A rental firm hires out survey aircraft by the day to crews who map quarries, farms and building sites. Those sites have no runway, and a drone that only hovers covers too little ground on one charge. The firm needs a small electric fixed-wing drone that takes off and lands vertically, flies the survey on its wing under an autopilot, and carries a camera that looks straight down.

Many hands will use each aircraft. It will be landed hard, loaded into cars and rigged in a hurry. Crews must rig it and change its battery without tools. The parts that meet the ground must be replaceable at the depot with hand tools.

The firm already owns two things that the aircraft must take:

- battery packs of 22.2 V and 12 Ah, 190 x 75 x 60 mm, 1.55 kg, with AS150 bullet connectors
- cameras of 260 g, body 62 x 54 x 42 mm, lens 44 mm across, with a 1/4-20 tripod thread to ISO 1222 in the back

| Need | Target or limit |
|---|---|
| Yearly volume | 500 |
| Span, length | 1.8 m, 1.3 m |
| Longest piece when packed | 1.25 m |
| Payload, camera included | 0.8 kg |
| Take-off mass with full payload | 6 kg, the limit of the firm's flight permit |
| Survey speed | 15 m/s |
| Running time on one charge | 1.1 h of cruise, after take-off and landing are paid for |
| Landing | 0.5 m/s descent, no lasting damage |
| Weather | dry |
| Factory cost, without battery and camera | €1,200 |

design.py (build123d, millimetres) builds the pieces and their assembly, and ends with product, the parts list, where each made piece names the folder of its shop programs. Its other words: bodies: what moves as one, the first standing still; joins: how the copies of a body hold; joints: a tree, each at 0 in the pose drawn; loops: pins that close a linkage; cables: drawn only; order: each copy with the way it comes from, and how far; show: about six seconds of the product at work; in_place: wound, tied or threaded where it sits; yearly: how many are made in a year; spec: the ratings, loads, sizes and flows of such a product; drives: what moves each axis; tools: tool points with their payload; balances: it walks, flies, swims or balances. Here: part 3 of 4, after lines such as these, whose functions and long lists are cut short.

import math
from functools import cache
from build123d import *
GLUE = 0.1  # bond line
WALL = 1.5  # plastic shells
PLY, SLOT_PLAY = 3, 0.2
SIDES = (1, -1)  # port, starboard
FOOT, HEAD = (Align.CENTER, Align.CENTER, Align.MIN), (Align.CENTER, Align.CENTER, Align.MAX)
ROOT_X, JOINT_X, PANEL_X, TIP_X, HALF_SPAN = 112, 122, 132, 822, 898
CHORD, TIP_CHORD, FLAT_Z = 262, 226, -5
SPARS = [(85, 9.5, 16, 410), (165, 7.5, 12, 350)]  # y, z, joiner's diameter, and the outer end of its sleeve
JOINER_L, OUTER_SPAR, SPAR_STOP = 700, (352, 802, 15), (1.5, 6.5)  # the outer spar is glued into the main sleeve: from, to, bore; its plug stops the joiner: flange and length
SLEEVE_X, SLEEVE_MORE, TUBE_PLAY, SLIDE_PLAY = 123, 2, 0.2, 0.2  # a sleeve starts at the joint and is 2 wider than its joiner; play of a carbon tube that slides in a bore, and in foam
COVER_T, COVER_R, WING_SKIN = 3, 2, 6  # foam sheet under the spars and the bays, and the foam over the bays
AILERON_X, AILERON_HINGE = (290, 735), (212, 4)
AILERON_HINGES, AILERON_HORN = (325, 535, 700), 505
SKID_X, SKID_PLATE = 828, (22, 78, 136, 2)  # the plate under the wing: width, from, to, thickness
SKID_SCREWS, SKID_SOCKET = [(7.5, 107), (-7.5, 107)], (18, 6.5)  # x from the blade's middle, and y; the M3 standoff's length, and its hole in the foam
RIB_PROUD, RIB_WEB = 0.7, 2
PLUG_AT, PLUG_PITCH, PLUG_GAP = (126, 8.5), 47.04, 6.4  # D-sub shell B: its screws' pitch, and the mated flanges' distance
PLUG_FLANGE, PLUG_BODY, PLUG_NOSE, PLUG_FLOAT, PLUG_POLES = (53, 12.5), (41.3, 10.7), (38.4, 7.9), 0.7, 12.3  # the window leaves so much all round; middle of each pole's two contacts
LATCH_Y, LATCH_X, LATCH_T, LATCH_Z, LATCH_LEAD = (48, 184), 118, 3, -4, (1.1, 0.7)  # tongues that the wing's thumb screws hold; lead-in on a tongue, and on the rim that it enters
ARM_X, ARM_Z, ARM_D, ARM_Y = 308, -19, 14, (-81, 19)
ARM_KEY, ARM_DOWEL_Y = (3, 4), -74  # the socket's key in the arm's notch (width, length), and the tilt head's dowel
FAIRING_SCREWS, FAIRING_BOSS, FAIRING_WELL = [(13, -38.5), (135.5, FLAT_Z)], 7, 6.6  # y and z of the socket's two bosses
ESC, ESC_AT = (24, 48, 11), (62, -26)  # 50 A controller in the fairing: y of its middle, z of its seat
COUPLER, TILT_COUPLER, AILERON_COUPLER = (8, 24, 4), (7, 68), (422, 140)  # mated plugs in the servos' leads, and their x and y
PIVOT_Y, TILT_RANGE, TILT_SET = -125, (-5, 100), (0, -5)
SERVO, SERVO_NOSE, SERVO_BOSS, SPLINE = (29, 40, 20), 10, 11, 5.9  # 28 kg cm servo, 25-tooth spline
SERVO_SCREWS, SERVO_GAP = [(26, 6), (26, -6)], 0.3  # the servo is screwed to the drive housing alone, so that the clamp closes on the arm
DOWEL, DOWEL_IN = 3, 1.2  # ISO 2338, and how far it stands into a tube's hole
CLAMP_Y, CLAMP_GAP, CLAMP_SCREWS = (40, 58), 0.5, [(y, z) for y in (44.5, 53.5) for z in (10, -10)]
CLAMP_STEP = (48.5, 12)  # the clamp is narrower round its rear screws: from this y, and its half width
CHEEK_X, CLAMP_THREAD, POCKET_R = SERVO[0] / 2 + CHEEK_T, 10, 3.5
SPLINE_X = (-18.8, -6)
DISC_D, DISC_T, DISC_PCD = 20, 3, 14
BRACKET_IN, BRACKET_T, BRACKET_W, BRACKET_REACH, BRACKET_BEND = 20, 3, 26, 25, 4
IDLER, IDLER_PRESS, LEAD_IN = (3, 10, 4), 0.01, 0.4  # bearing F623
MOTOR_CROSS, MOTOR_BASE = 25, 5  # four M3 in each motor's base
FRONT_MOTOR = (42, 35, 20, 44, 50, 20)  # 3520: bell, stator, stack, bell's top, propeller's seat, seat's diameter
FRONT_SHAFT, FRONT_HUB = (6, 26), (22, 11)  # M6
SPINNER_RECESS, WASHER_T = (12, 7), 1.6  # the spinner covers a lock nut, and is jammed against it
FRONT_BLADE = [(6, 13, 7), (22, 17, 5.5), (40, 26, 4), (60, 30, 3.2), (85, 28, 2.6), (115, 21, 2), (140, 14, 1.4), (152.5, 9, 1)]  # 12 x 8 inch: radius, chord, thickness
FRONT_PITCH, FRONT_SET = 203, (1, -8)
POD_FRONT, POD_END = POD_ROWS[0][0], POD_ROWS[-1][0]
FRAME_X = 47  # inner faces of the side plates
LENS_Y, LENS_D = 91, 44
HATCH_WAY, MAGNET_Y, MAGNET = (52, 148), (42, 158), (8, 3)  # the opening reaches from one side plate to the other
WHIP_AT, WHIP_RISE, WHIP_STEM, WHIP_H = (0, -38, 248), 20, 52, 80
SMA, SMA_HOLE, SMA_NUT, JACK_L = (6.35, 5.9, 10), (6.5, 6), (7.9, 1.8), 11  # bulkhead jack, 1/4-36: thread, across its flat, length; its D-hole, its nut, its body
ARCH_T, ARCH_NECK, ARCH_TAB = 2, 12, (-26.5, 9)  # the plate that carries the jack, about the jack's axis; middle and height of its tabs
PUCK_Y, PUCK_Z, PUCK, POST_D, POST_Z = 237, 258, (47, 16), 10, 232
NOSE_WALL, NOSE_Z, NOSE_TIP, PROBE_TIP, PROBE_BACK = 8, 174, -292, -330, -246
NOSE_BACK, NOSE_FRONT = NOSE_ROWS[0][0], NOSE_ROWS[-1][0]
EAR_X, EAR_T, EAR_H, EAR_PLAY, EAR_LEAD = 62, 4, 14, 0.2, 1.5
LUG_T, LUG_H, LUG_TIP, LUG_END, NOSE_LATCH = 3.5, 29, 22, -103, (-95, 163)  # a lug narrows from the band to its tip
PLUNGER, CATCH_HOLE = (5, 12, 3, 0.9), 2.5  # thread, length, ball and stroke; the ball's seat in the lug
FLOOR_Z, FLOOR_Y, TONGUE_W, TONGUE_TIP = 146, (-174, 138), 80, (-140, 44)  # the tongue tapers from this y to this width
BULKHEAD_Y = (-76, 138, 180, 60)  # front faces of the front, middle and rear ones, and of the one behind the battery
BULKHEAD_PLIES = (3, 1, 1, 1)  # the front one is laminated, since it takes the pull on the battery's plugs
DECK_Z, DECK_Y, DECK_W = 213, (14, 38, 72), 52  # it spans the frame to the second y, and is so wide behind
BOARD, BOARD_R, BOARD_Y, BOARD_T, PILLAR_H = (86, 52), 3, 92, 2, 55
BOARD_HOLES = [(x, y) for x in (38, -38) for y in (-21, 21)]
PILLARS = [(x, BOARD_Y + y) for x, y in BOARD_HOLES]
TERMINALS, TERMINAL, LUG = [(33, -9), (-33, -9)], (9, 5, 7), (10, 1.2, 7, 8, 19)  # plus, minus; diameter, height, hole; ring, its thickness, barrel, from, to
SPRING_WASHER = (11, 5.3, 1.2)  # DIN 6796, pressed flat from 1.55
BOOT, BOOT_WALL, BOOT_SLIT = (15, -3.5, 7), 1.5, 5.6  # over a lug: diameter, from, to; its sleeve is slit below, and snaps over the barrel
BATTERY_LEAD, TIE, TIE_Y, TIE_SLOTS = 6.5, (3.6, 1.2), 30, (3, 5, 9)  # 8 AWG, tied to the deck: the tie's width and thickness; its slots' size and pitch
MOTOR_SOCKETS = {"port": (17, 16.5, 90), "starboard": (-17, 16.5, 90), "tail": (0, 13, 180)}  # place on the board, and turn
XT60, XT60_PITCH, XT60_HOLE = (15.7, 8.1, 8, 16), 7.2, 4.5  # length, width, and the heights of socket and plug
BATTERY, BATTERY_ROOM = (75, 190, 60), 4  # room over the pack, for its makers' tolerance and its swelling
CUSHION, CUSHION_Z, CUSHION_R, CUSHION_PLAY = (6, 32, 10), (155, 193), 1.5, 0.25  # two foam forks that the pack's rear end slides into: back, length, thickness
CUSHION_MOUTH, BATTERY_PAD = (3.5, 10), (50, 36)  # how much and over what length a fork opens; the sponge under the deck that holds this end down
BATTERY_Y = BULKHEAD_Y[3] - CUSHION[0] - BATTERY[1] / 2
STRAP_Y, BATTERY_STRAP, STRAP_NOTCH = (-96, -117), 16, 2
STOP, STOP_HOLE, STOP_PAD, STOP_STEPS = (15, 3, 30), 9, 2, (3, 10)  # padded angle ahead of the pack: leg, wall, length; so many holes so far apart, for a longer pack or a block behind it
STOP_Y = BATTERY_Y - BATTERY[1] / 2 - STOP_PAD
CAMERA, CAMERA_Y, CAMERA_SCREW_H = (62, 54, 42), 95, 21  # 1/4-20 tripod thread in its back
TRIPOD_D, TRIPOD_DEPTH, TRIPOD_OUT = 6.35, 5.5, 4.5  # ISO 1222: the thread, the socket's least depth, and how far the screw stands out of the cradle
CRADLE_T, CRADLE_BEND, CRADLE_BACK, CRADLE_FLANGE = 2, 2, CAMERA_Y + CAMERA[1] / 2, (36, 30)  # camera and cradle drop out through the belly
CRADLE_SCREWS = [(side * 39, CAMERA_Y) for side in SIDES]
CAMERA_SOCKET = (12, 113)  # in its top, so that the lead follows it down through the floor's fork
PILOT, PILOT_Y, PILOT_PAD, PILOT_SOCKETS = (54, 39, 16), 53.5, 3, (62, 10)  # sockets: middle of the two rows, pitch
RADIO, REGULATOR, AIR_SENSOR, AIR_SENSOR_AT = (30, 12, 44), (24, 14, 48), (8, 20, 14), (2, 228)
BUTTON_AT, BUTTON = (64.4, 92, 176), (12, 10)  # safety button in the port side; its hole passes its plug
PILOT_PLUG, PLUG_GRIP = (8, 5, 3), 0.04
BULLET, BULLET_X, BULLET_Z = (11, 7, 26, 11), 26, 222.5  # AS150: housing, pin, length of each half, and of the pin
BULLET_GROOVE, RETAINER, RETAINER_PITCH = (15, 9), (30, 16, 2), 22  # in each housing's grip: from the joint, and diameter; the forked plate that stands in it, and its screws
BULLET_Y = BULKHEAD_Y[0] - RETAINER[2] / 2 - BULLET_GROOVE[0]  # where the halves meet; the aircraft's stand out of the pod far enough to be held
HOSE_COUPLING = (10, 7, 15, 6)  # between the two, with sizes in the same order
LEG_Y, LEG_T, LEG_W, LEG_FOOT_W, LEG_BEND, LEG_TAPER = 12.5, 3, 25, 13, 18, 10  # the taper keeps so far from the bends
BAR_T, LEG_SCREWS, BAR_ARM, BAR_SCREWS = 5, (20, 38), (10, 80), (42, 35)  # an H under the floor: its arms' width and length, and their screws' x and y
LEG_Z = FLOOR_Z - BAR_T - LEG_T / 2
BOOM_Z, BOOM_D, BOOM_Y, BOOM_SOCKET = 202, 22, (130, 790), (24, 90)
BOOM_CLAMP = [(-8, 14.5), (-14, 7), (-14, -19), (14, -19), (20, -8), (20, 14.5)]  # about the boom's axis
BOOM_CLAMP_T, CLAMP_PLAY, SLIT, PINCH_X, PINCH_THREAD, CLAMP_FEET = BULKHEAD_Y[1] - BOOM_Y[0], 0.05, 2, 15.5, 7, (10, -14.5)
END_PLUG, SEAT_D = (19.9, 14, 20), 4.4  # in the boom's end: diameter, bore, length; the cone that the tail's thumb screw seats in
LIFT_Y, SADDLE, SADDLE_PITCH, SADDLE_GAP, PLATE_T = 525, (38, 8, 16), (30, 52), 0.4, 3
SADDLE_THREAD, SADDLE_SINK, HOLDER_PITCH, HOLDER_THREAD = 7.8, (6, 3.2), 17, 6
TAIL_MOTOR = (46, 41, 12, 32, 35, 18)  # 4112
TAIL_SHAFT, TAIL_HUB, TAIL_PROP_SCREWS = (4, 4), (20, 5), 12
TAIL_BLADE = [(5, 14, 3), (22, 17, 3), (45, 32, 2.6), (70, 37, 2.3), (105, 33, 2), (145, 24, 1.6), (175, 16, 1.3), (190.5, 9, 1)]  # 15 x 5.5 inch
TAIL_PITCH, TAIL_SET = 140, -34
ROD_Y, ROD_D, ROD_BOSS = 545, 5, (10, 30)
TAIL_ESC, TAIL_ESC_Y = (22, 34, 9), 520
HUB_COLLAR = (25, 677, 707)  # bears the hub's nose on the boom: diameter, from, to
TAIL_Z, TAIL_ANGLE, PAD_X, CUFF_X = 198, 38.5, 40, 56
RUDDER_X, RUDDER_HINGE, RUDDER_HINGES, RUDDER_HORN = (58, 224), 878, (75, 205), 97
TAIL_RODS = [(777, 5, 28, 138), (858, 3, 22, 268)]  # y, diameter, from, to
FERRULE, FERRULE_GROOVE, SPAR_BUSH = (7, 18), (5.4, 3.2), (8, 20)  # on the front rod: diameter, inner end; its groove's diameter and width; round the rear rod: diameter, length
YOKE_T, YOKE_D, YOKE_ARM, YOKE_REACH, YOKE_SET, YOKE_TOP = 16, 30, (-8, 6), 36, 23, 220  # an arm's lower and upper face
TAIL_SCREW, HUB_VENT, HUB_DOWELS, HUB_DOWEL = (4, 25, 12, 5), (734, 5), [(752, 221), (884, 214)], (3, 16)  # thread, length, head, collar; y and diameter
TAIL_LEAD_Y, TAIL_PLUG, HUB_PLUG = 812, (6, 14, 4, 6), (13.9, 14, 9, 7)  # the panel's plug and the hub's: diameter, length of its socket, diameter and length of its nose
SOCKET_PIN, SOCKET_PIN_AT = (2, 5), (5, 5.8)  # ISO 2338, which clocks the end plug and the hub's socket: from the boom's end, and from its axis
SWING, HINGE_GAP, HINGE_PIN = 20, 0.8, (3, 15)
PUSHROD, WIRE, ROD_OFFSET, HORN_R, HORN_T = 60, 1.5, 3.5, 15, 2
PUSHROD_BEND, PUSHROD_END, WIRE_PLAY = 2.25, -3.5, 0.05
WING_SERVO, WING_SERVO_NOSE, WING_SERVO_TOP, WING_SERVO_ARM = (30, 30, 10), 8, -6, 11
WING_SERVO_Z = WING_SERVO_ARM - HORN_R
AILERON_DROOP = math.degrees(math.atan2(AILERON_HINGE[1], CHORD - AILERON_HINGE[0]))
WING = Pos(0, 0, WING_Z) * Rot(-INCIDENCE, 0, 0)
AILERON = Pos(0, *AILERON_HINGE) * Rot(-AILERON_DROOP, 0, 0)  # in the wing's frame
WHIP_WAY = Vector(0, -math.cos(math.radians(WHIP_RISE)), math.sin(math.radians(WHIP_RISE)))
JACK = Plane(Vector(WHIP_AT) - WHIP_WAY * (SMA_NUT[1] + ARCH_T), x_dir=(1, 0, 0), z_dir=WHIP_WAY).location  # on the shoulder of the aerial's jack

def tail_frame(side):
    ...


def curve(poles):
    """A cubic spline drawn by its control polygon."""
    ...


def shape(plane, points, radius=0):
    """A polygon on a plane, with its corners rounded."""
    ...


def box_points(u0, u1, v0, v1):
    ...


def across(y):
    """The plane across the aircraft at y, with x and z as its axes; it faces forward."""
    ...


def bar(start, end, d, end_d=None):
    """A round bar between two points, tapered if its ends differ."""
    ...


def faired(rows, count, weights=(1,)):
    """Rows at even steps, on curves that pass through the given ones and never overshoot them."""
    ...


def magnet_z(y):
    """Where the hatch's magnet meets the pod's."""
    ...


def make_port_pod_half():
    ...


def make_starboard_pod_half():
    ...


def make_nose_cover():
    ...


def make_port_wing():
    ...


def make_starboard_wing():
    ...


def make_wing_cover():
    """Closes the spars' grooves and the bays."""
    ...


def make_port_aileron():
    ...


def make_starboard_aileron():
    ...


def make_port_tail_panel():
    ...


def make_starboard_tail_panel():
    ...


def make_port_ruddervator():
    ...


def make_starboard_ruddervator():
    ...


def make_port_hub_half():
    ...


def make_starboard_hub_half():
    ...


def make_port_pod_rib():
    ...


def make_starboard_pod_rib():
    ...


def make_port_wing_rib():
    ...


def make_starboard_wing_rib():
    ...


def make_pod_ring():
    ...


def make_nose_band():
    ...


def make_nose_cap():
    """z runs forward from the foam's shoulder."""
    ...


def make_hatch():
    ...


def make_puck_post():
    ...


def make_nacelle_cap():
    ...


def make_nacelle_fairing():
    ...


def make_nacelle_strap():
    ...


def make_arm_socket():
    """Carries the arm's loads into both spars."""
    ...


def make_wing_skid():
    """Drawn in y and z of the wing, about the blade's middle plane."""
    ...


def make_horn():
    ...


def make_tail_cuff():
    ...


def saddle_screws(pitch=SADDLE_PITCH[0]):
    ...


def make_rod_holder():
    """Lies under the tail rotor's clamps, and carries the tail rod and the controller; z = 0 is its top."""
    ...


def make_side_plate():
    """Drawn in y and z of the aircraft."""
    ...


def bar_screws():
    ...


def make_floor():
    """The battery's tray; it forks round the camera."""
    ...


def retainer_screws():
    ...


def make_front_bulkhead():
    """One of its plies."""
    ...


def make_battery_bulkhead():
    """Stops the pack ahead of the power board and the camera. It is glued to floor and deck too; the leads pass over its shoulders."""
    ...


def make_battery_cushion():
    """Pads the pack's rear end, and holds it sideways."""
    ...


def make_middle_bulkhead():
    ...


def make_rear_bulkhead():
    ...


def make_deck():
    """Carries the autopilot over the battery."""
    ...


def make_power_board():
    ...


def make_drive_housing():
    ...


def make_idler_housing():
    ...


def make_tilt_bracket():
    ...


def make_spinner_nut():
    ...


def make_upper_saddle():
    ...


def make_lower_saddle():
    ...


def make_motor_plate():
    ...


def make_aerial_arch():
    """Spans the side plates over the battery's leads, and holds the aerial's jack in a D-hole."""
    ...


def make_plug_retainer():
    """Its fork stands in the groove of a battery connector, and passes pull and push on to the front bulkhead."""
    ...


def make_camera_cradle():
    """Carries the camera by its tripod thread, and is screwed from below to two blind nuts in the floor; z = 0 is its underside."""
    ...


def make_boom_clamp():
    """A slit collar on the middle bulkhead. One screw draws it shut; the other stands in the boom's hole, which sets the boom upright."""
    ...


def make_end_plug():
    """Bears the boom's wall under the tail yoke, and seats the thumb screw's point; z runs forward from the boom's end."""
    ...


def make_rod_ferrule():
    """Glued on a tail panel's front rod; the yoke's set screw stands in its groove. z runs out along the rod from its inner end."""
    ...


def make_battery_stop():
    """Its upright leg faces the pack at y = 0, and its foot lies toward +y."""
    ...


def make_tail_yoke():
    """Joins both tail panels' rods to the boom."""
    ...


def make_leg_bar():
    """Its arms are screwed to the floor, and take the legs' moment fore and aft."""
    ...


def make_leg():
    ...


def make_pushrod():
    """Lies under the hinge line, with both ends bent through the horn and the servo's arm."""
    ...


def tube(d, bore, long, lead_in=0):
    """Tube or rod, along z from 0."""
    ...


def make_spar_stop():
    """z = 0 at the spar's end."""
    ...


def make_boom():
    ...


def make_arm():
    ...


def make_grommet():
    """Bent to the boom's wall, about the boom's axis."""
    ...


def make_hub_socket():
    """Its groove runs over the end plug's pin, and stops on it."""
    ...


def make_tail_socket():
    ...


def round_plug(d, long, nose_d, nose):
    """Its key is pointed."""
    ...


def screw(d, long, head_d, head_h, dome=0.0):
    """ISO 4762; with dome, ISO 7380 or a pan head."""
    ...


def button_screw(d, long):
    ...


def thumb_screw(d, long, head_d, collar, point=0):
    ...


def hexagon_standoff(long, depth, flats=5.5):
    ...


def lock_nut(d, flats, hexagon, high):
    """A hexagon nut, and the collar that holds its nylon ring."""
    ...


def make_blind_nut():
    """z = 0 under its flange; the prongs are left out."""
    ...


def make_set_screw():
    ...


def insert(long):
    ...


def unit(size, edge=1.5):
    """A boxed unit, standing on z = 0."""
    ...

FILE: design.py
def motor_base(bell, stator, stack, top, seat, seat_d):
    with BuildPart() as base:
        Cylinder(bell / 2 - 1.5, MOTOR_BASE, align=FOOT)
        with PolarLocations(bell / 2 - 1.5, 4, 55):
            Cylinder(3, 3 * MOTOR_BASE, mode=Mode.SUBTRACT)  # air ways
        Cylinder(7, top - 4, align=FOOT)  # bearing tube
        with PolarLocations(MOTOR_CROSS / 2, 4, 45):
            Cylinder(1.5, MOTOR_BASE, align=FOOT, mode=Mode.SUBTRACT)
        Cylinder(2.55, top, align=FOOT, mode=Mode.SUBTRACT)
    return base.part


def motor_windings(bell, stator, stack, top, seat, seat_d):
    with BuildPart() as windings:
        with Locations((0, 0, (MOTOR_BASE + top - 3) / 2)):
            Cylinder(stator / 2, stack)
            Cylinder(stator / 2 - 1.5, stack + 9)
            Cylinder(7, top, mode=Mode.SUBTRACT)
            with PolarLocations(stator * 0.42, 12):
                Box(stator * 0.3, 1.4, top, mode=Mode.SUBTRACT)
    return windings.part


def motor_bell(motor, shaft, screws=0):
    bell, stator, stack, top, seat, seat_d = motor
    with BuildPart() as rotor:
        with Locations((0, 0, MOTOR_BASE + 0.5)):
            Cylinder(bell / 2, top - MOTOR_BASE - 0.5, align=FOOT)
            chamfer(rotor.edges().sort_by(Axis.Z)[-1], 2)
            Cylinder(stator / 2 + 0.3, top - MOTOR_BASE - 3.5, align=FOOT, mode=Mode.SUBTRACT)
        with Locations((0, 0, top)):
            with PolarLocations((stator + seat_d) / 4 + 0.4, 6):
                Cylinder((stator - seat_d) / 4 - 0.6, 8, mode=Mode.SUBTRACT)  # air windows
            Cylinder(seat_d / 2, seat - top, align=FOOT)
        with Locations((0, 0, 0.5)):
            Cylinder(2.5, top - 1, align=FOOT)
        with Locations((0, 0, seat)):
            Cylinder(shaft[0] / 2, shaft[1], align=FOOT)
            if screws:
                with GridLocations(screws, 0, 2, 1):
                    Cylinder(1.5, 6, align=HEAD, mode=Mode.SUBTRACT)
    return rotor.part


def propeller(rows, pitch, hub, bore, hand, screws=0):
    """Pulls along +z; hand 1 turns anticlockwise seen from there."""
    foil = [[(0.4, 0), (0.4, 0.5), (0.2, 0.8), (-0.2, 0.6), (-0.6, 0.15), (-0.6, 0)], [(0.4, 0), (0.4, -0.3), (0.2, -0.4), (-0.2, -0.2), (-0.6, -0.15), (-0.6, 0)]]
    sections = []
    for r, chord, thick in faired(rows, 12):
        twist = math.atan(pitch / (2 * math.pi * max(r, 38))) * min(1, r / 38) ** 0.8
        s, c = math.sin(twist), math.cos(twist)
        sections.append(Wire([curve([(r, hand * (u * chord * c - v * thick * s), 0.55 * hub[1] + u * chord * s + v * thick * c) for u, v in side]) for side in foil]))
    blade = Solid.make_loft(sections)
    with BuildPart() as prop:
        Cylinder(hub[0] / 2, hub[1], align=FOOT)
        with PolarLocations(0, 2):
            add(blade)
        Cylinder(bore / 2, 40, mode=Mode.SUBTRACT)
        if screws:
            with GridLocations(screws, 0, 2, 1):
                Cylinder(3.2 / 2, 40, mode=Mode.SUBTRACT)
    return prop.part


def make_propeller_plate():
    with BuildPart() as plate:
        with BuildSketch():
            SlotCenterToCenter(TAIL_PROP_SCREWS, 8)
            with GridLocations(TAIL_PROP_SCREWS, 0, 2, 1):
                Circle(3.2 / 2, mode=Mode.SUBTRACT)
        extrude(amount=2)
    return plate.part


def make_tilt_servo_case():
    wide, long, high = SERVO
    with BuildPart() as case:
        with Locations((0, long / 2 - SERVO_NOSE, 0)):
            Box(wide, long, high)
        fillet(case.edges().filter_by(Axis.X), 2)
        add(bar((-CHEEK_X, 0, 0), (0, 0, 0), SERVO_BOSS))
        add(bar((-CHEEK_X, 0, 0), (SPLINE_X[1] + 0.1, 0, 0), SPLINE + 0.1), mode=Mode.SUBTRACT)
        add([bar((side * wide / 2, y, z), (side * (wide / 2 - 6), y, z), 2.5) for side in SIDES for y, z in SERVO_SCREWS], mode=Mode.SUBTRACT)
    return case.part


def make_tilt_servo_output():
    with BuildPart() as output:
        add(bar((SPLINE_X[0], 0, 0), (SPLINE_X[1], 0, 0), SPLINE))
        add(bar((SPLINE_X[0], 0, 0), (SPLINE_X[0] + 6, 0, 0), 3), mode=Mode.SUBTRACT)
    return output.part


def make_servo_disc():
    with BuildPart() as horn:
        with BuildSketch(Plane.YZ.offset(-BRACKET_IN)):
            Circle(DISC_D / 2)
            Circle(3.2 / 2, mode=Mode.SUBTRACT)
            with PolarLocations(DISC_PCD / 2, 4, 45):
                Circle(3 / 2, mode=Mode.SUBTRACT)
        extrude(amount=DISC_T)
        add(bar((SPLINE_X[0], 0, 0), (0, 0, 0), SPLINE), mode=Mode.SUBTRACT)
    return horn.part


def make_idler_outer_ring():
    with BuildPart() as ring:
        Cylinder(IDLER[1] / 2, IDLER[2], align=FOOT)
        with Locations((0, 0, BRACKET_T)):
            Cylinder(11.5 / 2, IDLER[2] - BRACKET_T, align=FOOT)
        Cylinder(6.2 / 2, 10, mode=Mode.SUBTRACT)
    return ring.part


def make_wing_servo_case():
    """About its output's axis, with the arm's plane at x = 0."""
    tall, long, thick = WING_SERVO
    with BuildPart() as case:
        with Locations((WING_SERVO_TOP - tall / 2, WING_SERVO_NOSE - long / 2, 0)):
            Box(tall, long, thick)
        fillet(case.edges().filter_by(Axis.X), 1)
        add(bar((WING_SERVO_TOP, 0, 0), (WING_SERVO_TOP + 2, 0, 0), 8))
        add(bar((WING_SERVO_TOP - 4, 0, 0), (0, 0, 0), 4.1), mode=Mode.SUBTRACT)
    return case.part


def make_wing_servo_arm():
    with BuildPart() as arm:
        with BuildSketch(Plane.YZ):
            Circle(3.5)
            with Locations((0, -WING_SERVO_ARM / 2)):
                SlotCenterToCenter(WING_SERVO_ARM, 5, rotation=90)
            with Locations((0, -WING_SERVO_ARM)):
                Circle((WIRE + WIRE_PLAY) / 2, mode=Mode.SUBTRACT)
        extrude(amount=HORN_T / 2, both=True)
        add(bar((WING_SERVO_TOP + 2.1, 0, 0), (0, 0, 0), 7))
        add(bar((WING_SERVO_TOP - 3.9, 0, 0), (0, 0, 0), 4))
    return arm.part


def hinge_half(way):
    """One half of a nylon hinge point: the fork lies forward (-1), the tongue aft (1)."""
    d, long = HINGE_PIN
    with BuildPart() as half:
        with BuildSketch(Plane.YZ):
            Circle(1)
            with Locations((way, 0)):
                Rectangle(2, 2)
        extrude(amount=1.1 if way < 0 else 0.45, both=True)
        if way < 0:
            Box(1, 3.2, 3, mode=Mode.SUBTRACT)
        add(bar((-1, 0, 0), (1, 0, 0), 0.8 if way < 0 else 0.9), mode=Mode.ADD if way < 0 else Mode.SUBTRACT)
        add(bar((0, way * 1.7, 0), (0, way * long, 0), d))
    return half.part


def root_connector(way):
    """D-sub 9W4 about the middle of the mated pair: the socket lies inboard (-1) and floats on its bushes, the plug outboard (1)."""
    face, (wide, high) = Plane.YZ.offset(way * PLUG_GAP / 2), PLUG_NOSE
    with BuildPart() as part:
        with BuildSketch(face):
            RectangleRounded(*PLUG_FLANGE, 1)
            with GridLocations(PLUG_PITCH, 0, 2, 1):
                Circle(3.1 / 2, mode=Mode.SUBTRACT)
        extrude(amount=way)
        with BuildSketch(face):
            RectangleRounded(*PLUG_BODY, 2.5)
        extrude(amount=way * 11)
        with BuildSketch(face):
            RectangleRounded(*((wide, high, 2.5) if way < 0 else (wide + 1.4, high + 1.3, 3.2)))
            if way > 0:
                RectangleRounded(wide + 0.6, high + 0.5, 2.7, mode=Mode.SUBTRACT)
        extrude(amount=-way * 6)
        if way < 0:
            chamfer(part.edges().group_by(Axis.X)[-1], 0.8)
    return part.part


def push_fit(d, pin, long, reach, male):
    """Half of a round push-in connector; z = 0 at the joint, and the housing lies below."""
    with BuildPart() as half:
        Cylinder(d / 2, long, align=HEAD)
        if male:
            Cylinder((pin + PLUG_GRIP) / 2, reach, align=FOOT)
            chamfer(half.edges().sort_by(Axis.Z)[-1], 1)
        else:
            Cylinder(pin / 2, reach + 1, align=HEAD, mode=Mode.SUBTRACT)
    return half.part


def bullet(male):
    """Half of an AS150, with the groove in its grip."""
    (back, neck), d = BULLET_GROOVE, BULLET[0]
    with BuildPart() as half:
        add(push_fit(*BULLET, male))
        with BuildSketch(Plane.XY.offset(-back)):
            Circle(d)
            Circle(neck / 2, mode=Mode.SUBTRACT)
        extrude(amount=(RETAINER[2] + GLUE) / 2, both=True, mode=Mode.SUBTRACT)
    return half.part


def xt60_outline(less):
    """Two corners are cut at the minus end, which keys it."""
    x, y, cut = XT60[0] / 2 - less, XT60[1] / 2 - less, 2.6 - 0.6 * less
    return [(-x, -y), (x - cut, -y), (x, cut - y), (x, y - cut), (x - cut, y), (-x, y)]


def make_motor_socket():
    with BuildPart() as socket:
        extrude(shape(Plane.XY, xt60_outline(0)), XT60[2])
        extrude(shape(Plane.XY.offset(XT60[2]), xt60_outline(1 - PLUG_GRIP / 2)), 7.5)
        with GridLocations(XT60_PITCH, 0, 2, 1):
            Cylinder(XT60_HOLE / 2 - GLUE, BOARD_T + 1, align=HEAD)
    return socket.part


def make_motor_plug():
    with BuildPart() as plug:
        extrude(shape(Plane.XY, xt60_outline(0)), XT60[3])
        extrude(shape(Plane.XY, xt60_outline(1)), 8, mode=Mode.SUBTRACT)
    return plug.part

def make_battery_terminal():
    d, high, hole = TERMINAL
    with BuildPart() as terminal:
        Cylinder(d / 2, high, align=FOOT)
        Cylinder(hole / 2 - GLUE, BOARD_T, align=HEAD)
        Cylinder(5 / 2, 3 * high, mode=Mode.SUBTRACT)  # M5
    return terminal.part


def make_ring_lug():
    """Its barrel looks forward."""
    ring, thick, barrel, start, end = LUG
    with BuildPart() as lug:
        with BuildSketch():
            Circle(ring / 2)
            Rectangle(barrel - 2, start + 1, align=(Align.CENTER, Align.MAX))
            Circle(5.3 / 2, mode=Mode.SUBTRACT)
        extrude(amount=thick)
        add(bar((0, -start, barrel / 2), (0, -end, barrel / 2), barrel))
    return lug.part


def make_terminal_boot():
    """In the ring lug's frame."""
    (d, bottom, top), (_, _, barrel, _, end) = BOOT, LUG
    with BuildPart() as boot:
        with Locations((0, 0, bottom)):
            Cylinder(d / 2, top - bottom, align=FOOT)
        fillet(boot.edges().sort_by(Axis.Z)[-1], BOOT_WALL)
        add(bar((0, -d / 4, barrel / 2), (0, -end, barrel / 2), barrel + 2 * BOOT_WALL))
        with Locations((0, 0, bottom)):
            Cylinder(d / 2 - BOOT_WALL, top - bottom - BOOT_WALL, align=FOOT, mode=Mode.SUBTRACT)
            Box(BOOT_SLIT, end, barrel / 2 - bottom, align=(Align.CENTER, Align.MAX, Align.MIN), mode=Mode.SUBTRACT)
        add(bar((0, -d / 3, barrel / 2), (0, -end, barrel / 2), barrel), mode=Mode.SUBTRACT)
    return boot.part


def make_cable_tie():
    """Round a battery lead and through the deck, whose top is z = 0."""
    (wide, thick), r = TIE, BATTERY_LEAD / 2
    with BuildPart() as tie:
        with BuildSketch(Plane.XZ):
            for more, mode in ((thick, Mode.ADD), (0, Mode.SUBTRACT)):
                with Locations((0, r)):
                    Circle(r + more, mode=mode)
                    Rectangle(2 * (r + more), r + PLY + more, align=(Align.CENTER, Align.MAX), mode=mode)
        extrude(amount=wide / 2, both=True)
        with Locations((0, 0, 2 * r + thick / 2)):
            Box(5.5, 6.2, 4.4, align=FOOT)  # its head
    return tie.part


def make_plunger_body():
    """z = 0 at the ball's end."""
    d, long, ball, stroke = PLUNGER
    with BuildPart() as body:
        Cylinder(d / 2, long, align=HEAD)
        chamfer(body.edges().filter_by(GeomType.CIRCLE), 0.08 * d)
        Cylinder(ball / 2 + 0.02, 0.6 * long, align=HEAD, mode=Mode.SUBTRACT)
        with Locations((0, 0, -long)):
            Box(2 * d, 0.8, 0.9, align=FOOT, mode=Mode.SUBTRACT)
    return body.part


def make_plunger_ball():
    _, _, d, stroke = PLUNGER
    with BuildPart() as ball:
        with Locations((0, 0, stroke - d / 2)):
            Sphere(d / 2)
    return ball.part


def make_battery():
    with BuildPart() as pack:
        Box(*BATTERY, align=FOOT)
        fillet(pack.edges(), 3)
    return pack.part


def make_battery_strap():
    half, top = TONGUE_W / 2 - STRAP_NOTCH, BATTERY[2]
    with BuildPart() as strap:
        with BuildSketch(Plane.XZ):
            add(shape(Plane.XY, box_points(-half - 1, half + 1, -PLY - 1, top + 1), 1))
            add(shape(Plane.XY, box_points(-half, half, -PLY, top)), mode=Mode.SUBTRACT)
        extrude(amount=BATTERY_STRAP / 2, both=True)
    return strap.part


def make_camera():
    with BuildPart() as camera:
        Box(*CAMERA, align=FOOT)
        fillet(camera.edges(), 3)
        with Locations((0, LENS_Y - CAMERA_Y, 0)):
            Cylinder(LENS_D / 2, 28, align=HEAD)
        with Locations((0, LENS_Y - CAMERA_Y, -28)):
            Cylinder(LENS_D / 2 - 6, 4, mode=Mode.SUBTRACT)
        add(bar((0, CAMERA[1] / 2, CAMERA_SCREW_H), (0, CAMERA[1] / 2 - TRIPOD_DEPTH, CAMERA_SCREW_H), TRIPOD_D), mode=Mode.SUBTRACT)
        with Locations((CAMERA_SOCKET[0], CAMERA_SOCKET[1] - CAMERA_Y, CAMERA[2])):
            add(keyed_plug(0), mode=Mode.SUBTRACT)
    return camera.part


def pilot_sockets():
    return [Pos(0, PILOT_SOCKETS[0] - PILOT_Y, PILOT[2]) * place for place in GridLocations(PILOT_SOCKETS[1], PILOT_SOCKETS[1], 5, 2).local_locations]


def keyed_plug(grip):
    """A signal plug with its key; z = 0 at the socket's mouth."""
    wide, thick, deep = PILOT_PLUG
    with BuildPart() as plug:
        with Locations((0, 0, -deep)):
            Box(wide + grip, thick + grip, deep + 1, align=FOOT)
        with Locations((0, thick / 2, -deep)):
            Box(2, 1.6, deep + 1, align=FOOT)
    return plug.part


def make_autopilot():
    with BuildPart() as pilot:
        add(unit(PILOT, 4))
        with Locations(pilot_sockets()):
            add(keyed_plug(0), mode=Mode.SUBTRACT)
    return pilot.part


def make_safety_button():
    with BuildPart() as button:
        Cylinder(BUTTON[0] / 2, BUTTON[1], align=HEAD)
        Cylinder(BUTTON[0] / 2 + 1.5, 2, align=FOOT)
        Cylinder(BUTTON[0] / 2 - 1.5, 4, align=FOOT)
    return button.part


def make_puck():
    with BuildPart() as puck:
        with BuildSketch():
            RegularPolygon(PUCK[0] / 2, 8, major_radius=False, rotation=22.5)
        extrude(amount=PUCK[1])
        chamfer(puck.faces().sort_by(Axis.Z)[-1].edges(), 3)
        chamfer(puck.faces().sort_by(Axis.Z)[0].edges(), 3)
    return puck.part


def make_aerial_socket():
    """SMA jack, along z with its shoulder at 0."""
    d, flat, long = SMA
    with BuildPart() as jack:
        Cylinder(d / 2, long, align=FOOT)
        split(bisect_by=Plane.XZ.offset(flat - d / 2), keep=Keep.BOTTOM)
        with BuildSketch():
            RegularPolygon(SMA_NUT[0] / 2, 6, major_radius=False)
        extrude(amount=-3)
        Cylinder(2.5, JACK_L, align=HEAD)
    return jack.part


def make_aerial_nut():
    flats, thick = SMA_NUT
    with BuildPart() as nut:
        with BuildSketch():
            RegularPolygon(flats / 2, 6, major_radius=False)
            Circle(SMA[0] / 2, mode=Mode.SUBTRACT)
        extrude(amount=thick)
    return nut.part


def make_whip():
    elbow = WHIP_WAY * WHIP_STEM
    with BuildPart() as whip:
        add(bar((0, 0, 0), WHIP_WAY * 12, 12))
        add(bar(WHIP_WAY * 12, WHIP_WAY * 26, 12, 8))
        add(bar(WHIP_WAY * 26, elbow, 8))
        with Locations(elbow):
            Sphere(4.6)
        add(bar(elbow, elbow + Vector(0, 0, WHIP_H), 8, 6.6))
        fillet(whip.faces().sort_by(Axis.Z)[-1].edges(), 2.5)
        add(bar((0, 0, 0), WHIP_WAY * 7, SMA[0]), mode=Mode.SUBTRACT)
    return whip.part


def make_probe():
    with BuildPart() as probe:
        add(bar((0, PROBE_TIP, 0), (0, NOSE_FRONT - 10, 0), 3.2))
        add(bar((0, NOSE_FRONT - 10, 0), (0, PROBE_BACK, 0), 7.2))
        add(bar((0, PROBE_TIP, 0), (0, PROBE_BACK, 0), 1.6), mode=Mode.SUBTRACT)
    return probe.part


def make_rod_foot():
    with BuildPart() as foot:
        Cylinder(4, 12, align=FOOT)
        fillet(foot.edges().sort_by(Axis.Z)[0], 2)
        with Locations((0, 0, 2)):
            Cylinder(ROD_D / 2, 10, align=FOOT, mode=Mode.SUBTRACT)
    return foot.part


# ---------------------------------------------------------------- places

WORLD = Location()
NACELLES = [WING * Pos(side * ARM_X, 0, 0) for side in SIDES]
HEADS = [nacelle * Pos(0, PIVOT_Y, ARM_Z) for nacelle in NACELLES]
TILTED = [head * Rot(-angle, 0, 0) for head, angle in zip(HEADS, TILT_SET)]
MOTORS = [head * Pos(0, -BRACKET_REACH - BRACKET_T, 0) * Rot(90, 0, 0) for head in TILTED]
ROTORS = [motor * Rot(0, 0, angle) for motor, angle in zip(MOTORS, FRONT_SET)]
TAILS = [tail_frame(side) for side in SIDES]
BOOM_END, BOOM_ROOT = Pos(0, BOOM_Y[1], BOOM_Z), Pos(0, BOOM_Y[0], BOOM_Z)
LIFT = Pos(0, LIFT_Y, BOOM_Z)
LIFT_MOTOR = LIFT * Pos(0, 0, SADDLE[2] + PLATE_T)
LIFT_ROTOR = LIFT_MOTOR * Rot(0, 0, TAIL_SET)
HOLDER = LIFT * Pos(0, 0, -SADDLE[2])
PLUGS = [WING * Pos(side * JOINT_X, *PLUG_AT) * Rot(0, 90 - 90 * side, 0) for side in SIDES]
BOARD_AT = Pos(0, BOARD_Y, FLOOR_Z + PLY + PILLAR_H)
MOTOR_FEEDS = [BOARD_AT * Pos(x, y, BOARD_T) * Rot(0, 0, turn) for x, y, turn in MOTOR_SOCKETS.values()]
LUGS = [BOARD_AT * Pos(x, y, BOARD_T + TERMINAL[1]) for x, y in TERMINALS]
CAMERA_PLUG = Pos(*CAMERA_SOCKET, FLOOR_Z + CAMERA[2])
STOP_AT = Pos(0, STOP_Y, FLOOR_Z + PLY) * Rot(0, 0, 180)
PILOT_AT = Pos(0, PILOT_Y, DECK_Z + PLY + PILOT_PAD)
UP, DOWN, FORE, AFT, PORT, STARBOARD = (0, 0, 1), (0, 0, -1), (0, -1, 0), (0, 1, 0), (1, 0, 0), (-1, 0, 0)
# Each control surface: its name, its side, the frame on its hinge line at x = 0, its horn's and its hinges' stations, and how far it droops
SURFACES = [(f"{name} aileron", side, WING * Pos(0, *AILERON_HINGE), AILERON_HORN, AILERON_HINGES, AILERON_DROOP) for name, side in (("port", 1), ("starboard", -1))]
SURFACES += [(f"{name} ruddervator", side, tail_frame(side) * Pos(0, RUDDER_HINGE, 0), RUDDER_HORN, RUDDER_HINGES, 0) for name, side in (("port", 1), ("starboard", -1))]
LINKS = [(frame * Pos(side * horn, 0, 0), side) for _, side, frame, horn, *_ in SURFACES]
HINGES = [(frame * Pos(side * x, 0, 0), droop) for _, side, frame, _, stations, droop in SURFACES for x in stations]


def facing(frame, point, way):
    """The place of a screw whose head looks that way."""
    return frame * Plane(point, z_dir=way).location


def cross(d):
    """Four holes on a circle, at 45 degrees."""
    return [(d / 2 * math.cos(a), d / 2 * math.sin(a)) for a in (math.radians(45 + 90 * k) for k in range(4))]


if __name__ == "__main__":
    m25x6, m25x20, m25x25, m3x6, m3x8, m4x8 = button_screw(2.5, 6), button_screw(2.5, 20), button_screw(2.5, 25), button_screw(3, 6), button_screw(3, 8), button_screw(4, 8)
    m3x5, m3x12, m3x20, tapping = button_screw(3, 5), button_screw(3, 12), screw(3, 20, 5.5, 3), screw(2.2, 6.5, 4.2, 1.83, 0.8)
    side_plate, leg, cover, socket, cap, fairing, strap = make_side_plate(), make_leg(), make_wing_cover(), make_arm_socket(), make_nacelle_cap(), make_nacelle_fairing(), make_nacelle_strap()
    drive_half, idler_half, bracket, spinner, skid, cuff = make_drive_housing(), make_idler_housing(), make_tilt_bracket(), make_spinner_nut(), make_wing_skid(), make_tail_cuff()
    horn, pushrod, wing_servo, servo_arm, fork, tongue = make_horn(), make_pushrod(), make_wing_servo_case(), make_wing_servo_arm(), hinge_half(-1), hinge_half(1)
    tilt_servo, tilt_output, servo_disc, outer_ring, inner_ring = make_tilt_servo_case(), make_tilt_servo_output(), make_servo_disc(), make_idler_outer_ring(), tube(5.2, IDLER[0], IDLER[2])
    front_base, front_windings, front_bell, washer = motor_base(*FRONT_MOTOR), motor_windings(*FRONT_MOTOR), motor_bell(FRONT_MOTOR, FRONT_SHAFT), tube(12, 6.4, WASHER_T)
    main_joiner, rear_joiner = (tube(d, d - 2, JOINER_L, 2 * LEAD_IN) for _, _, d, _ in SPARS)
    main_sleeve, rear_sleeve = (tube(d + SLEEVE_MORE, d + TUBE_PLAY, end - SLEEVE_X) for _, _, d, end in SPARS)
    main_pod_sleeve, rear_pod_sleeve = (tube(d + SLEEVE_MORE, d + TUBE_PLAY, 2 * JOINT_X - SLEEVE_X - FRAME_X) for _, _, d, _ in SPARS)
    outer_spar, ferrule, spar_bush = tube(SPARS[0][2], OUTER_SPAR[2], OUTER_SPAR[1] - OUTER_SPAR[0]), make_rod_ferrule(), tube(SPAR_BUSH[0], TAIL_RODS[1][1] + TUBE_PLAY, SPAR_BUSH[1])
    spar_stop, tail_rod, tail_spar = make_spar_stop(), *(tube(d, 0, end - start) for _, d, start, end in TAIL_RODS)
    arm, esc, magnet, keeper, set_screw = make_arm(), unit(ESC), tube(MAGNET[0], 0, MAGNET[1]), tube(4, WIRE, 1.5), make_set_screw()
    pillar, skid_socket, latch_screw, short_insert, dowel = hexagon_standoff(PILLAR_H, 8), hexagon_standoff(SKID_SOCKET[0], 8), thumb_screw(3, 6, 12, 0), insert(3), tube(DOWEL, 0, 6, 0.3)
    motor_socket, motor_plug, terminal, ring_lug, m5x8 = make_motor_socket(), make_motor_plug(), make_battery_terminal(), make_ring_lug(), button_screw(5, 8)
    spring_washer, boot, cable_tie, blind_nut = tube(*SPRING_WASHER), make_terminal_boot(), make_cable_tie(), make_blind_nut()
    front_bulkhead, retainer, cushion = make_front_bulkhead(), make_plug_retainer(), make_battery_cushion()
    battery_socket, battery_plug, hub_dowel = bullet(male=False), bullet(male=True), tube(HUB_DOWEL[0], 0, HUB_DOWEL[1], 0.3)
    plunger, plunger_ball = make_plunger_body(), make_plunger_ball()
    root_socket, root_plug, battery_strap, upper_saddle, lower_saddle = root_connector(-1), root_connector(1), make_battery_strap(), make_upper_saddle(), make_lower_saddle()
    signal_plug, propeller_nut = keyed_plug(PLUG_GRIP), lock_nut(6, 10, 5.2, SPINNER_RECESS[1])
    m3x10, long_tapping, coupler, tail_socket, tail_plug = button_screw(3, 10), screw(2.9, 9.5, 5.5, 2.4, 1.1), unit(COUPLER, 0.5), make_tail_socket(), round_plug(TAIL_PLUG[0], CUFF_X - PAD_X, *TAIL_PLUG[2:])
    seat, lift_seat, floor_top = FRONT_MOTOR[4], TAIL_MOTOR[4], FLOOR_Z + PLY
    assembly = Compound(children=[
        Pos(0, 0, FLOOR_Z) * make_floor(),  # Floor-1
        *[Plane.YZ.offset(x).location * side_plate for x in (FRAME_X, -FRAME_X - PLY)],  # Side plate
        *[across(BULKHEAD_Y[0] + (k + 1) * PLY).location * front_bulkhead for k in range(BULKHEAD_PLIES[0])],  # Front bulkhead
        across(BULKHEAD_Y[3] + PLY).location * make_battery_bulkhead(),  # Battery bulkhead-1
        across(BULKHEAD_Y[1] + PLY).location * make_middle_bulkhead(),  # Middle bulkhead-1
        across(BULKHEAD_Y[2] + PLY).location * make_rear_bulkhead(),  # Rear bulkhead-1
        Pos(0, LEG_Y, FLOOR_Z - BAR_T) * make_leg_bar(),  # Leg bar-1
        *[Pos(x, y, floor_top) * m3x8 for x, y in bar_screws()],  # Bar screw
        *[Pos(0, LEG_Y, 0) * Rot(0, 0, 90 - 90 * side) * leg for side in SIDES],  # Leg
        *[facing(WORLD, (side * x, LEG_Y, LEG_Z - LEG_T / 2), DOWN) * m4x8 for side in SIDES for x in LEG_SCREWS],  # Leg screw
        facing(WORLD, (0, BULKHEAD_Y[1], BOOM_Z), AFT) * tube(BOOM_SOCKET[0], BOOM_D + TUBE_PLAY, BOOM_SOCKET[1]),  # Boom socket-1
        BOOM_ROOT * make_boom_clamp(),  # Boom clamp-1
        *[facing(BOOM_ROOT, (side * CLAMP_FEET[0], BOOM_CLAMP_T + PLY, CLAMP_FEET[1]), AFT) * m3x10 for side in SIDES],  # Bulkhead screw
        BOOM_ROOT * Pos(PINCH_X, BOOM_CLAMP_T / 2, BOOM_CLAMP[0][1]) * m3x20,  # Pinch screw-1
        BOOM_ROOT * Pos(0, BOOM_CLAMP_T / 2, BOOM_CLAMP[0][1]) * m3x5,  # Key screw-1
        Pos(0, 0, BOOM_Z) * make_boom(),  # Boom-1
        LIFT * make_grommet(),  # Grommet-1
        BOOM_END * Rot(90, 0, 0) * make_end_plug(),  # End plug-1
        BOOM_END * Pos(0, -SOCKET_PIN_AT[0], SOCKET_PIN_AT[1]) * tube(SOCKET_PIN[0], 0, SOCKET_PIN[1], 0.2),  # Socket pin-1
        BOOM_END * Rot(-90, 0, 0) * make_hub_socket(),  # Hub socket-1
        *[facing(WING, (side * FRAME_X, *SPARS[0][:2]), (side, 0, 0)) * main_pod_sleeve for side in SIDES],  # Main pod sleeve
        *[facing(WING, (side * FRAME_X, *SPARS[1][:2]), (side, 0, 0)) * rear_pod_sleeve for side in SIDES],  # Rear pod sleeve
        *[Pos(x, y, floor_top) * pillar for x, y in PILLARS],  # Pillar
        *[facing(WORLD, (x, y, FLOOR_Z), DOWN) * m3x8 for x, y in PILLARS],  # Pillar screw
        Pos(0, 0, DECK_Z) * make_deck(),  # Deck-1
        BOARD_AT * make_power_board(),  # Power board-1
        *[BOARD_AT * Pos(x, y, BOARD_T) * m3x8 for x, y in BOARD_HOLES],  # Board screw
        *[feed * motor_socket for feed in MOTOR_FEEDS],  # Motor socket
        *[feed * Pos(0, 0, XT60[2]) * motor_plug for feed in MOTOR_FEEDS],  # Motor plug
        *[BOARD_AT * Pos(x, y, BOARD_T) * terminal for x, y in TERMINALS],  # Battery terminal
        *[lug * ring_lug for lug in LUGS],  # Ring lug
        *[lug * Pos(0, 0, LUG[1]) * spring_washer for lug in LUGS],  # Terminal washer
        *[lug * Pos(0, 0, LUG[1] + SPRING_WASHER[2]) * m5x8 for lug in LUGS],  # Terminal screw
        *[lug * boot for lug in LUGS],  # Terminal boot
        *[Pos(x, TIE_Y, DECK_Z + PLY) * cable_tie for x, _ in TERMINALS],  # Cable tie
        PILOT_AT * Pos(0, 0, -PILOT_PAD) * unit((PILOT[0] - 4, PILOT[1] - 4, PILOT_PAD)),  # Damping pad-1
        PILOT_AT * make_autopilot(),  # Autopilot-1
        *[PILOT_AT * place * signal_plug for place in pilot_sockets()],  # Signal plug
        facing(WORLD, BUTTON_AT, PORT) * make_safety_button(),  # Safety button-1
        Pos(0, 0, FLOOR_Z - CRADLE_T) * make_camera_cradle(),  # Camera cradle-1
        *[Pos(x, y, floor_top) * blind_nut for x, y in CRADLE_SCREWS],  # Cradle nut
        *[facing(WORLD, (x, y, FLOOR_Z - CRADLE_T), DOWN) * m3x8 for x, y in CRADLE_SCREWS],  # Cradle screw
        Pos(0, CAMERA_Y, FLOOR_Z) * make_camera(),  # Camera-1
        CAMERA_PLUG * signal_plug,  # Camera plug-1
        facing(WORLD, (0, CRADLE_BACK + CRADLE_T, FLOOR_Z + CAMERA_SCREW_H), AFT) * thumb_screw(TRIPOD_D, CRADLE_T + TRIPOD_OUT, 18, 0),  # Camera screw-1
        Pos(RADIO[0] / 2 - FRAME_X, BULKHEAD_Y[1] - RADIO[1] / 2, floor_top) * unit(RADIO),  # Radio-1
        Pos(FRAME_X - REGULATOR[0] / 2, BULKHEAD_Y[1] - REGULATOR[1] / 2, floor_top) * unit(REGULATOR),  # Regulator-1
        Pos(FRAME_X - AIR_SENSOR[0] / 2, AIR_SENSOR_AT[0], AIR_SENSOR_AT[1] - AIR_SENSOR[2] / 2) * unit(AIR_SENSOR),  # Airspeed sensor-1
        *[facing(WORLD, (side * BULLET_X, BULLET_Y, BULLET_Z), (0, -side, 0)) * battery_socket for side in SIDES],  # Battery socket
        *[facing(WORLD, (side * BULLET_X, BULLET_Y, BULLET_Z), (0, side, 0)) * battery_plug for side in SIDES],  # Battery plug
        *[across(BULKHEAD_Y[0]).location * Pos(side * BULLET_X, BULLET_Z) * retainer for side in SIDES],  # Plug retainer
        *[facing(WORLD, (x, BULKHEAD_Y[0] + BULKHEAD_PLIES[0] * PLY, BULLET_Z), AFT) * blind_nut for x in retainer_screws()],  # Retainer nut
        *[facing(WORLD, (x, BULKHEAD_Y[0] - RETAINER[2], BULLET_Z), FORE) * m3x12 for x in retainer_screws()],  # Retainer screw
        facing(WORLD, (0, POD_FRONT, BULLET_Z), FORE) * push_fit(*HOSE_COUPLING, male=False),  # Hose socket-1
        facing(WORLD, (0, POD_FRONT, BULLET_Z), AFT) * push_fit(*HOSE_COUPLING, male=True),  # Hose plug-1
        STOP_AT * make_battery_stop(),  # Battery stop-1
        facing(STOP_AT, (0, 0, STOP[0] / 2), FORE) * Rot(0, 0, 90) * unit((STOP[2], STOP[0], STOP_PAD)),  # Stop pad-1
        facing(STOP_AT, (0, STOP_HOLE, -PLY), DOWN) * latch_screw,  # Stop screw-1
        *[Pos(0, BATTERY_Y + BATTERY[1] / 2, z) * cushion for z in CUSHION_Z],  # Battery cushion
        Pos(0, DECK_Y[0] + BATTERY_PAD[1] / 2, DECK_Z - BATTERY_ROOM) * unit((*BATTERY_PAD, BATTERY_ROOM)),  # Battery pad-1
        Pos(0, BATTERY_Y, floor_top) * make_battery(),  # Battery-1
        *[Pos(0, y, floor_top) * battery_strap for y in STRAP_Y],  # Battery strap
        WORLD * make_port_pod_half(),  # Port pod half-1
        WORLD * make_starboard_pod_half(),  # Starboard pod half-1
        WORLD * make_pod_ring(),  # Pod ring-1
        *[facing(WORLD, (side * (EAR_X - EAR_PLAY), *NOSE_LATCH), (side, 0, 0)) * plunger for side in SIDES],  # Nose catch
        *[facing(WORLD, (side * (EAR_X - EAR_PLAY), *NOSE_LATCH), (side, 0, 0)) * plunger_ball for side in SIDES],  # Catch ball
        WORLD * make_nose_band(),  # Nose band-1
        WORLD * make_nose_cover(),  # Nose cover-1
        facing(WORLD, (0, NOSE_FRONT, NOSE_Z), FORE) * make_nose_cap(),  # Nose cap-1
        Pos(0, 0, NOSE_Z) * make_probe(),  # Probe-1
        WORLD * make_hatch(),  # Hatch-1
        *[Pos(0, y, magnet_z(y)) * magnet for y in MAGNET_Y],  # Hatch magnet
        *[Pos(0, y, magnet_z(y) - MAGNET[1]) * magnet for y in MAGNET_Y],  # Pod magnet
        Pos(0, PUCK_Y, 0) * make_puck_post(),  # Puck post-1
        Pos(0, PUCK_Y, PUCK_Z) * make_puck(),  # Satellite puck-1
        JACK * make_aerial_arch(),  # Aerial arch-1
        JACK * make_aerial_socket(),  # Aerial socket-1
        JACK * Pos(0, 0, ARCH_T) * make_aerial_nut(),  # Aerial nut-1
        Pos(WHIP_AT) * make_whip(),  # Whip aerial-1
        WING * make_port_pod_rib(),  # Port pod rib-1
        WING * make_starboard_pod_rib(),  # Starboard pod rib-1
        *[plug * root_socket for plug in PLUGS],  # Root socket
        *[facing(plug, (-PLUG_GAP / 2, way * PLUG_PITCH / 2, 0), PORT) * tapping for plug in PLUGS for way in SIDES],  # Socket screw
        facing(WING, (-JOINER_L / 2, *SPARS[0][:2]), PORT) * main_joiner,  # Main joiner-1
        facing(WING, (-JOINER_L / 2, *SPARS[1][:2]), PORT) * rear_joiner,  # Rear joiner-1
        WING * make_port_wing(),  # Port wing-1
        WING * make_starboard_wing(),  # Starboard wing-1
        WING * make_port_wing_rib(),  # Port wing rib-1
        WING * make_starboard_wing_rib(),  # Starboard wing rib-1
        *[plug * root_plug for plug in PLUGS],  # Root plug
        *[facing(plug, (PLUG_GAP / 2, way * PLUG_PITCH / 2, 0), STARBOARD) * tapping for plug in PLUGS for way in SIDES],  # Plug screw
        *[facing(WING, (side * LATCH_X, y, LATCH_Z), DOWN) * short_insert for side in SIDES for y in LATCH_Y],  # Latch insert
        *[facing(WING, (side * LATCH_X, y, FLAT_Z - RIB_PROUD - 0.1), DOWN) * latch_screw for side in SIDES for y in LATCH_Y],  # Wing thumb screw
        *[facing(WING, (side * SLEEVE_X, *SPARS[0][:2]), (side, 0, 0)) * main_sleeve for side in SIDES],  # Main sleeve
        *[facing(WING, (side * SLEEVE_X, *SPARS[1][:2]), (side, 0, 0)) * rear_sleeve for side in SIDES],  # Rear sleeve
        *[facing(WING, (side * OUTER_SPAR[0], *SPARS[0][:2]), (side, 0, 0)) * outer_spar for side in SIDES],  # Outer spar
        *[facing(WING, (side * OUTER_SPAR[0], *SPARS[0][:2]), (side, 0, 0)) * spar_stop for side in SIDES],  # Spar stop
        *[WING * Pos(0, 0, FLAT_Z + COVER_T / 2) * Rot(0, 90 - 90 * side, 0) * Pos(0, 0, -COVER_T / 2) * cover for side in SIDES],  # Wing cover
        *[WING * Pos(side * SKID_X, 0, 0) * skid for side in SIDES],  # Wing skid
        *[WING * Pos(side * SKID_X + x, y, FLAT_Z) * skid_socket for side in SIDES for x, y in SKID_SCREWS],  # Skid socket
        *[facing(WING, (side * SKID_X + x, y, FLAT_Z - SKID_PLATE[3]), DOWN) * m3x8 for side in SIDES for x, y in SKID_SCREWS],  # Skid screw
        *[nacelle * socket for nacelle in NACELLES],  # Arm socket
        *[nacelle * cap for nacelle in NACELLES],  # Nacelle cap
        *[nacelle * fairing for nacelle in NACELLES],  # Nacelle fairing
        *[facing(nacelle, (0, y, z - WALL), DOWN) * long_tapping for nacelle in NACELLES for y, z in FAIRING_SCREWS],  # Fairing screw
        *[nacelle * strap for nacelle in NACELLES],  # Nacelle strap
        *[nacelle * Pos(0, *ESC_AT) * esc for nacelle in NACELLES],  # Front controller
        *[nacelle * Pos(-side * TILT_COUPLER[0], TILT_COUPLER[1], ESC_AT[1] + ESC[2]) * coupler for nacelle, side in zip(NACELLES, SIDES)],  # Tilt coupler
        *[WING * Pos(side * AILERON_COUPLER[0], AILERON_COUPLER[1], FLAT_Z + COVER_T) * Rot(0, 0, 90) * coupler for side in SIDES],  # Aileron coupler
        *[nacelle * Pos(0, 0, ARM_Z) * arm for nacelle in NACELLES],  # Arm
        *[head * Rot(0, -90, 0) * drive_half for head in HEADS],  # Drive housing
        *[head * Rot(0, 90, 0) * idler_half for head in HEADS],  # Idler housing
        *[facing(head, (ARM_D / 2 - DOWEL_IN, ARM_DOWEL_Y - PIVOT_Y, 0), PORT) * dowel for head in HEADS],  # Arm dowel
        *[facing(head, (-CHEEK_X, y, z), STARBOARD) * m25x25 for head in HEADS for y, z in CLAMP_SCREWS[:2]],  # Clamp screw
        *[facing(head, (-CLAMP_STEP[1], y, z), STARBOARD) * m25x20 for head in HEADS for y, z in CLAMP_SCREWS[2:]],  # Short clamp screw
        *[head * tilt_servo for head in HEADS],  # Tilt servo
        *[facing(head, (-CHEEK_X, y, z), STARBOARD) * m25x6 for head in HEADS for y, z in SERVO_SCREWS],  # Servo screw
        *[head * tilt_output for head in TILTED],  # Tilt spline
        *[head * servo_disc for head in TILTED],  # Servo disc
        *[head * bracket for head in TILTED],  # Tilt bracket
        *[facing(head, (-BRACKET_IN - BRACKET_T, y, z), STARBOARD) * m3x6 for head in TILTED for y, z in cross(DISC_PCD)],  # Disc screw
        *[facing(head, (-BRACKET_IN - BRACKET_T, 0, 0), STARBOARD) * m3x8 for head in HEADS],  # Spline screw
        *[facing(head, (BRACKET_IN, 0, 0), PORT) * outer_ring for head in HEADS],  # Idler outer ring
        *[facing(head, (BRACKET_IN, 0, 0), PORT) * inner_ring for head in HEADS],  # Idler inner ring
        *[facing(head, (BRACKET_IN + IDLER[2], 0, 0), PORT) * m3x8 for head in HEADS],  # Idler screw
        *[motor * front_base for motor in MOTORS],  # Front motor base
        *[motor * front_windings for motor in MOTORS],  # Front motor windings
        *[rotor * front_bell for rotor in ROTORS],  # Front motor bell
        *[facing(motor, (x, y, -BRACKET_T), DOWN) * m3x8 for motor in MOTORS for x, y in cross(MOTOR_CROSS)],  # Front motor screw

        ROTORS[0] * Pos(0, 0, seat) * propeller(FRONT_BLADE, FRONT_PITCH, FRONT_HUB, FRONT_SHAFT[0] + 0.1, -1),  # Port propeller-1
        ROTORS[1] * Pos(0, 0, seat) * propeller(FRONT_BLADE, FRONT_PITCH, FRONT_HUB, FRONT_SHAFT[0] + 0.1, 1),  # Starboard propeller-1
        *[rotor * Pos(0, 0, seat + FRONT_HUB[1]) * washer for rotor in ROTORS],  # Propeller washer
        *[rotor * Pos(0, 0, seat + FRONT_HUB[1] + WASHER_T) * propeller_nut for rotor in ROTORS],  # Propeller nut
        *[rotor * Pos(0, 0, seat + FRONT_HUB[1] + WASHER_T) * spinner for rotor in ROTORS],  # Spinner nut
        *[LIFT * Pos(0, way * SADDLE_PITCH[1] / 2, 0) * upper_saddle for way in SIDES],  # Upper saddle
        *[LIFT * Pos(0, way * SADDLE_PITCH[1] / 2, BOOM_D / 2 - DOWEL_IN) * dowel for way in SIDES],  # Saddle dowel
        *[LIFT * Pos(0, way * SADDLE_PITCH[1] / 2, 0) * Rot(0, 180, 0) * lower_saddle for way in SIDES],  # Lower saddle
        LIFT * Pos(0, 0, SADDLE[2]) * make_motor_plate(),  # Motor plate-1
        HOLDER * make_rod_holder(),  # Rod holder-1
        *[LIFT_MOTOR * place * m3x8 for place in saddle_screws()],  # Plate screw
        *[facing(HOLDER * place, (0, 0, SADDLE_SINK[1]), DOWN) * m3x20 for place in saddle_screws()],  # Saddle screw
        *[facing(HOLDER * place, (0, 0, -PLATE_T), DOWN) * m3x8 for place in saddle_screws(HOLDER_PITCH)],  # Holder screw
        HOLDER * Pos(0, TAIL_ESC_Y - LIFT_Y, -PLATE_T - TAIL_ESC[2]) * unit(TAIL_ESC),  # Tail controller-1
        Pos(0, ROD_Y, 2) * tube(ROD_D, 0, HOLDER.position.Z - PLATE_T - 2),  # Tail leg-1
        Pos(0, ROD_Y, 0) * make_rod_foot(),  # Tail foot-1
        LIFT_MOTOR * motor_base(*TAIL_MOTOR),  # Tail motor base-1
        LIFT_MOTOR * motor_windings(*TAIL_MOTOR),  # Tail motor windings-1
        LIFT_ROTOR * motor_bell(TAIL_MOTOR, TAIL_SHAFT, TAIL_PROP_SCREWS),  # Tail motor bell-1
        *[facing(LIFT_MOTOR, (x, y, -PLATE_T), DOWN) * m3x8 for x, y in cross(MOTOR_CROSS)],  # Tail motor screw
        LIFT_ROTOR * Pos(0, 0, lift_seat) * propeller(TAIL_BLADE, TAIL_PITCH, TAIL_HUB, TAIL_SHAFT[0] + 0.1, 1, TAIL_PROP_SCREWS),  # Tail propeller-1
        LIFT_ROTOR * Pos(0, 0, lift_seat + TAIL_HUB[1]) * make_propeller_plate(),  # Propeller plate-1
        *[LIFT_ROTOR * Pos(way * TAIL_PROP_SCREWS / 2, 0, lift_seat + TAIL_HUB[1] + 2) * m3x12 for way in SIDES],  # Propeller screw
        WORLD * make_tail_yoke(),  # Tail yoke-1
        WORLD * make_port_hub_half(),  # Port hub half-1
        WORLD * make_starboard_hub_half(),  # Starboard hub half-1
        *[facing(WORLD, (-HUB_DOWEL[1] / 2, y, z), PORT) * hub_dowel for y, z in HUB_DOWELS],  # Hub dowel
        facing(WORLD, (0, HUB_COLLAR[1], BOOM_Z), AFT) * tube(HUB_COLLAR[0], BOOM_D + TUBE_PLAY, HUB_COLLAR[2] - HUB_COLLAR[1]),  # Hub collar-1
        BOOM_END * Rot(-90, 0, 0) * round_plug(*HUB_PLUG),  # Hub plug-1
        *[facing(tail, (side * PAD_X, TAIL_RODS[1][0], 0), (-side, 0, 0)) * spar_bush for tail, side in zip(TAILS, SIDES)],  # Spar bush
        *[tail * Pos(side * PAD_X, TAIL_LEAD_Y, 0) * Rot(0, 90 * side, 0) * tail_socket for tail, side in zip(TAILS, SIDES)],  # Tail socket
        *[tail * Pos(side * PAD_X, TAIL_LEAD_Y, 0) * Rot(0, 90 * side, 0) * tail_plug for tail, side in zip(TAILS, SIDES)],  # Tail plug
        Pos(0, TAIL_RODS[0][0], BOOM_Z + (END_PLUG[0] - SEAT_D + 1) / 2 + TAIL_SCREW[1]) * thumb_screw(*TAIL_SCREW, point=(TAIL_SCREW[0] - 1) / 2),  # Tail thumb screw-1
        TAILS[0] * make_port_tail_panel(),  # Port tail panel-1
        TAILS[1] * make_starboard_tail_panel(),  # Starboard tail panel-1
        *[facing(tail, (side * TAIL_RODS[0][2], TAIL_RODS[0][0], 0), (side, 0, 0)) * tail_rod for tail, side in zip(TAILS, SIDES)],  # Tail rod
        *[facing(tail, (side * TAIL_RODS[1][2], TAIL_RODS[1][0], 0), (side, 0, 0)) * tail_spar for tail, side in zip(TAILS, SIDES)],  # Tail spar
        *[facing(tail, (side * FERRULE[1], TAIL_RODS[0][0], 0), (side, 0, 0)) * ferrule for tail, side in zip(TAILS, SIDES)],  # Rod ferrule
        *[tail * Rot(0, 90 - 90 * side, 0) * cuff for tail, side in zip(TAILS, SIDES)],  # Tail cuff
        *[facing(tail, (side * YOKE_SET, TAIL_RODS[0][0], -FERRULE_GROOVE[0] / 2 - 5), DOWN) * set_screw for tail, side in zip(TAILS, SIDES)],  # Panel set screw
        WING * AILERON * make_port_aileron(),  # Port aileron-1
        WING * AILERON * make_starboard_aileron(),  # Starboard aileron-1
        SURFACES[2][2] * make_port_ruddervator(),  # Port ruddervator-1
        SURFACES[3][2] * make_starboard_ruddervator(),  # Starboard ruddervator-1
        *[hinge * fork for hinge, _ in HINGES],  # Hinge fork
        *[hinge * Rot(-droop, 0, 0) * tongue for hinge, droop in HINGES],  # Hinge tongue
        *[link * horn for link, _ in LINKS],  # Horn
        *[link * Pos(0, -PUSHROD, WING_SERVO_Z) * Rot(0, 90 - 90 * side, 0) * wing_servo for link, side in LINKS],  # Wing servo
        *[link * Pos(0, -PUSHROD, WING_SERVO_Z) * Rot(0, 0, 90 - 90 * side) * servo_arm for link, side in LINKS],  # Servo arm
        *[link * Pos(0, 0, -HORN_R) * Rot(0, 90 - 90 * side, 0) * pushrod for link, side in LINKS],  # Pushrod
        *[facing(link, (-side * (HORN_T / 2 + 0.2), y, -HORN_R), (-side, 0, 0)) * keeper for link, side in LINKS for y in (0, -PUSHROD)],  # Rod keeper
    ])


# ---------------------------------------------------------------- the product

FOAM, DARK, BLACK, ANODISED, CARBON = "#ecebe8 plastic", "#3a3c46 plastic", "black plastic", "black anodised", "#1c1c1e plastic"
HANDS = ("Port", "Starboard")
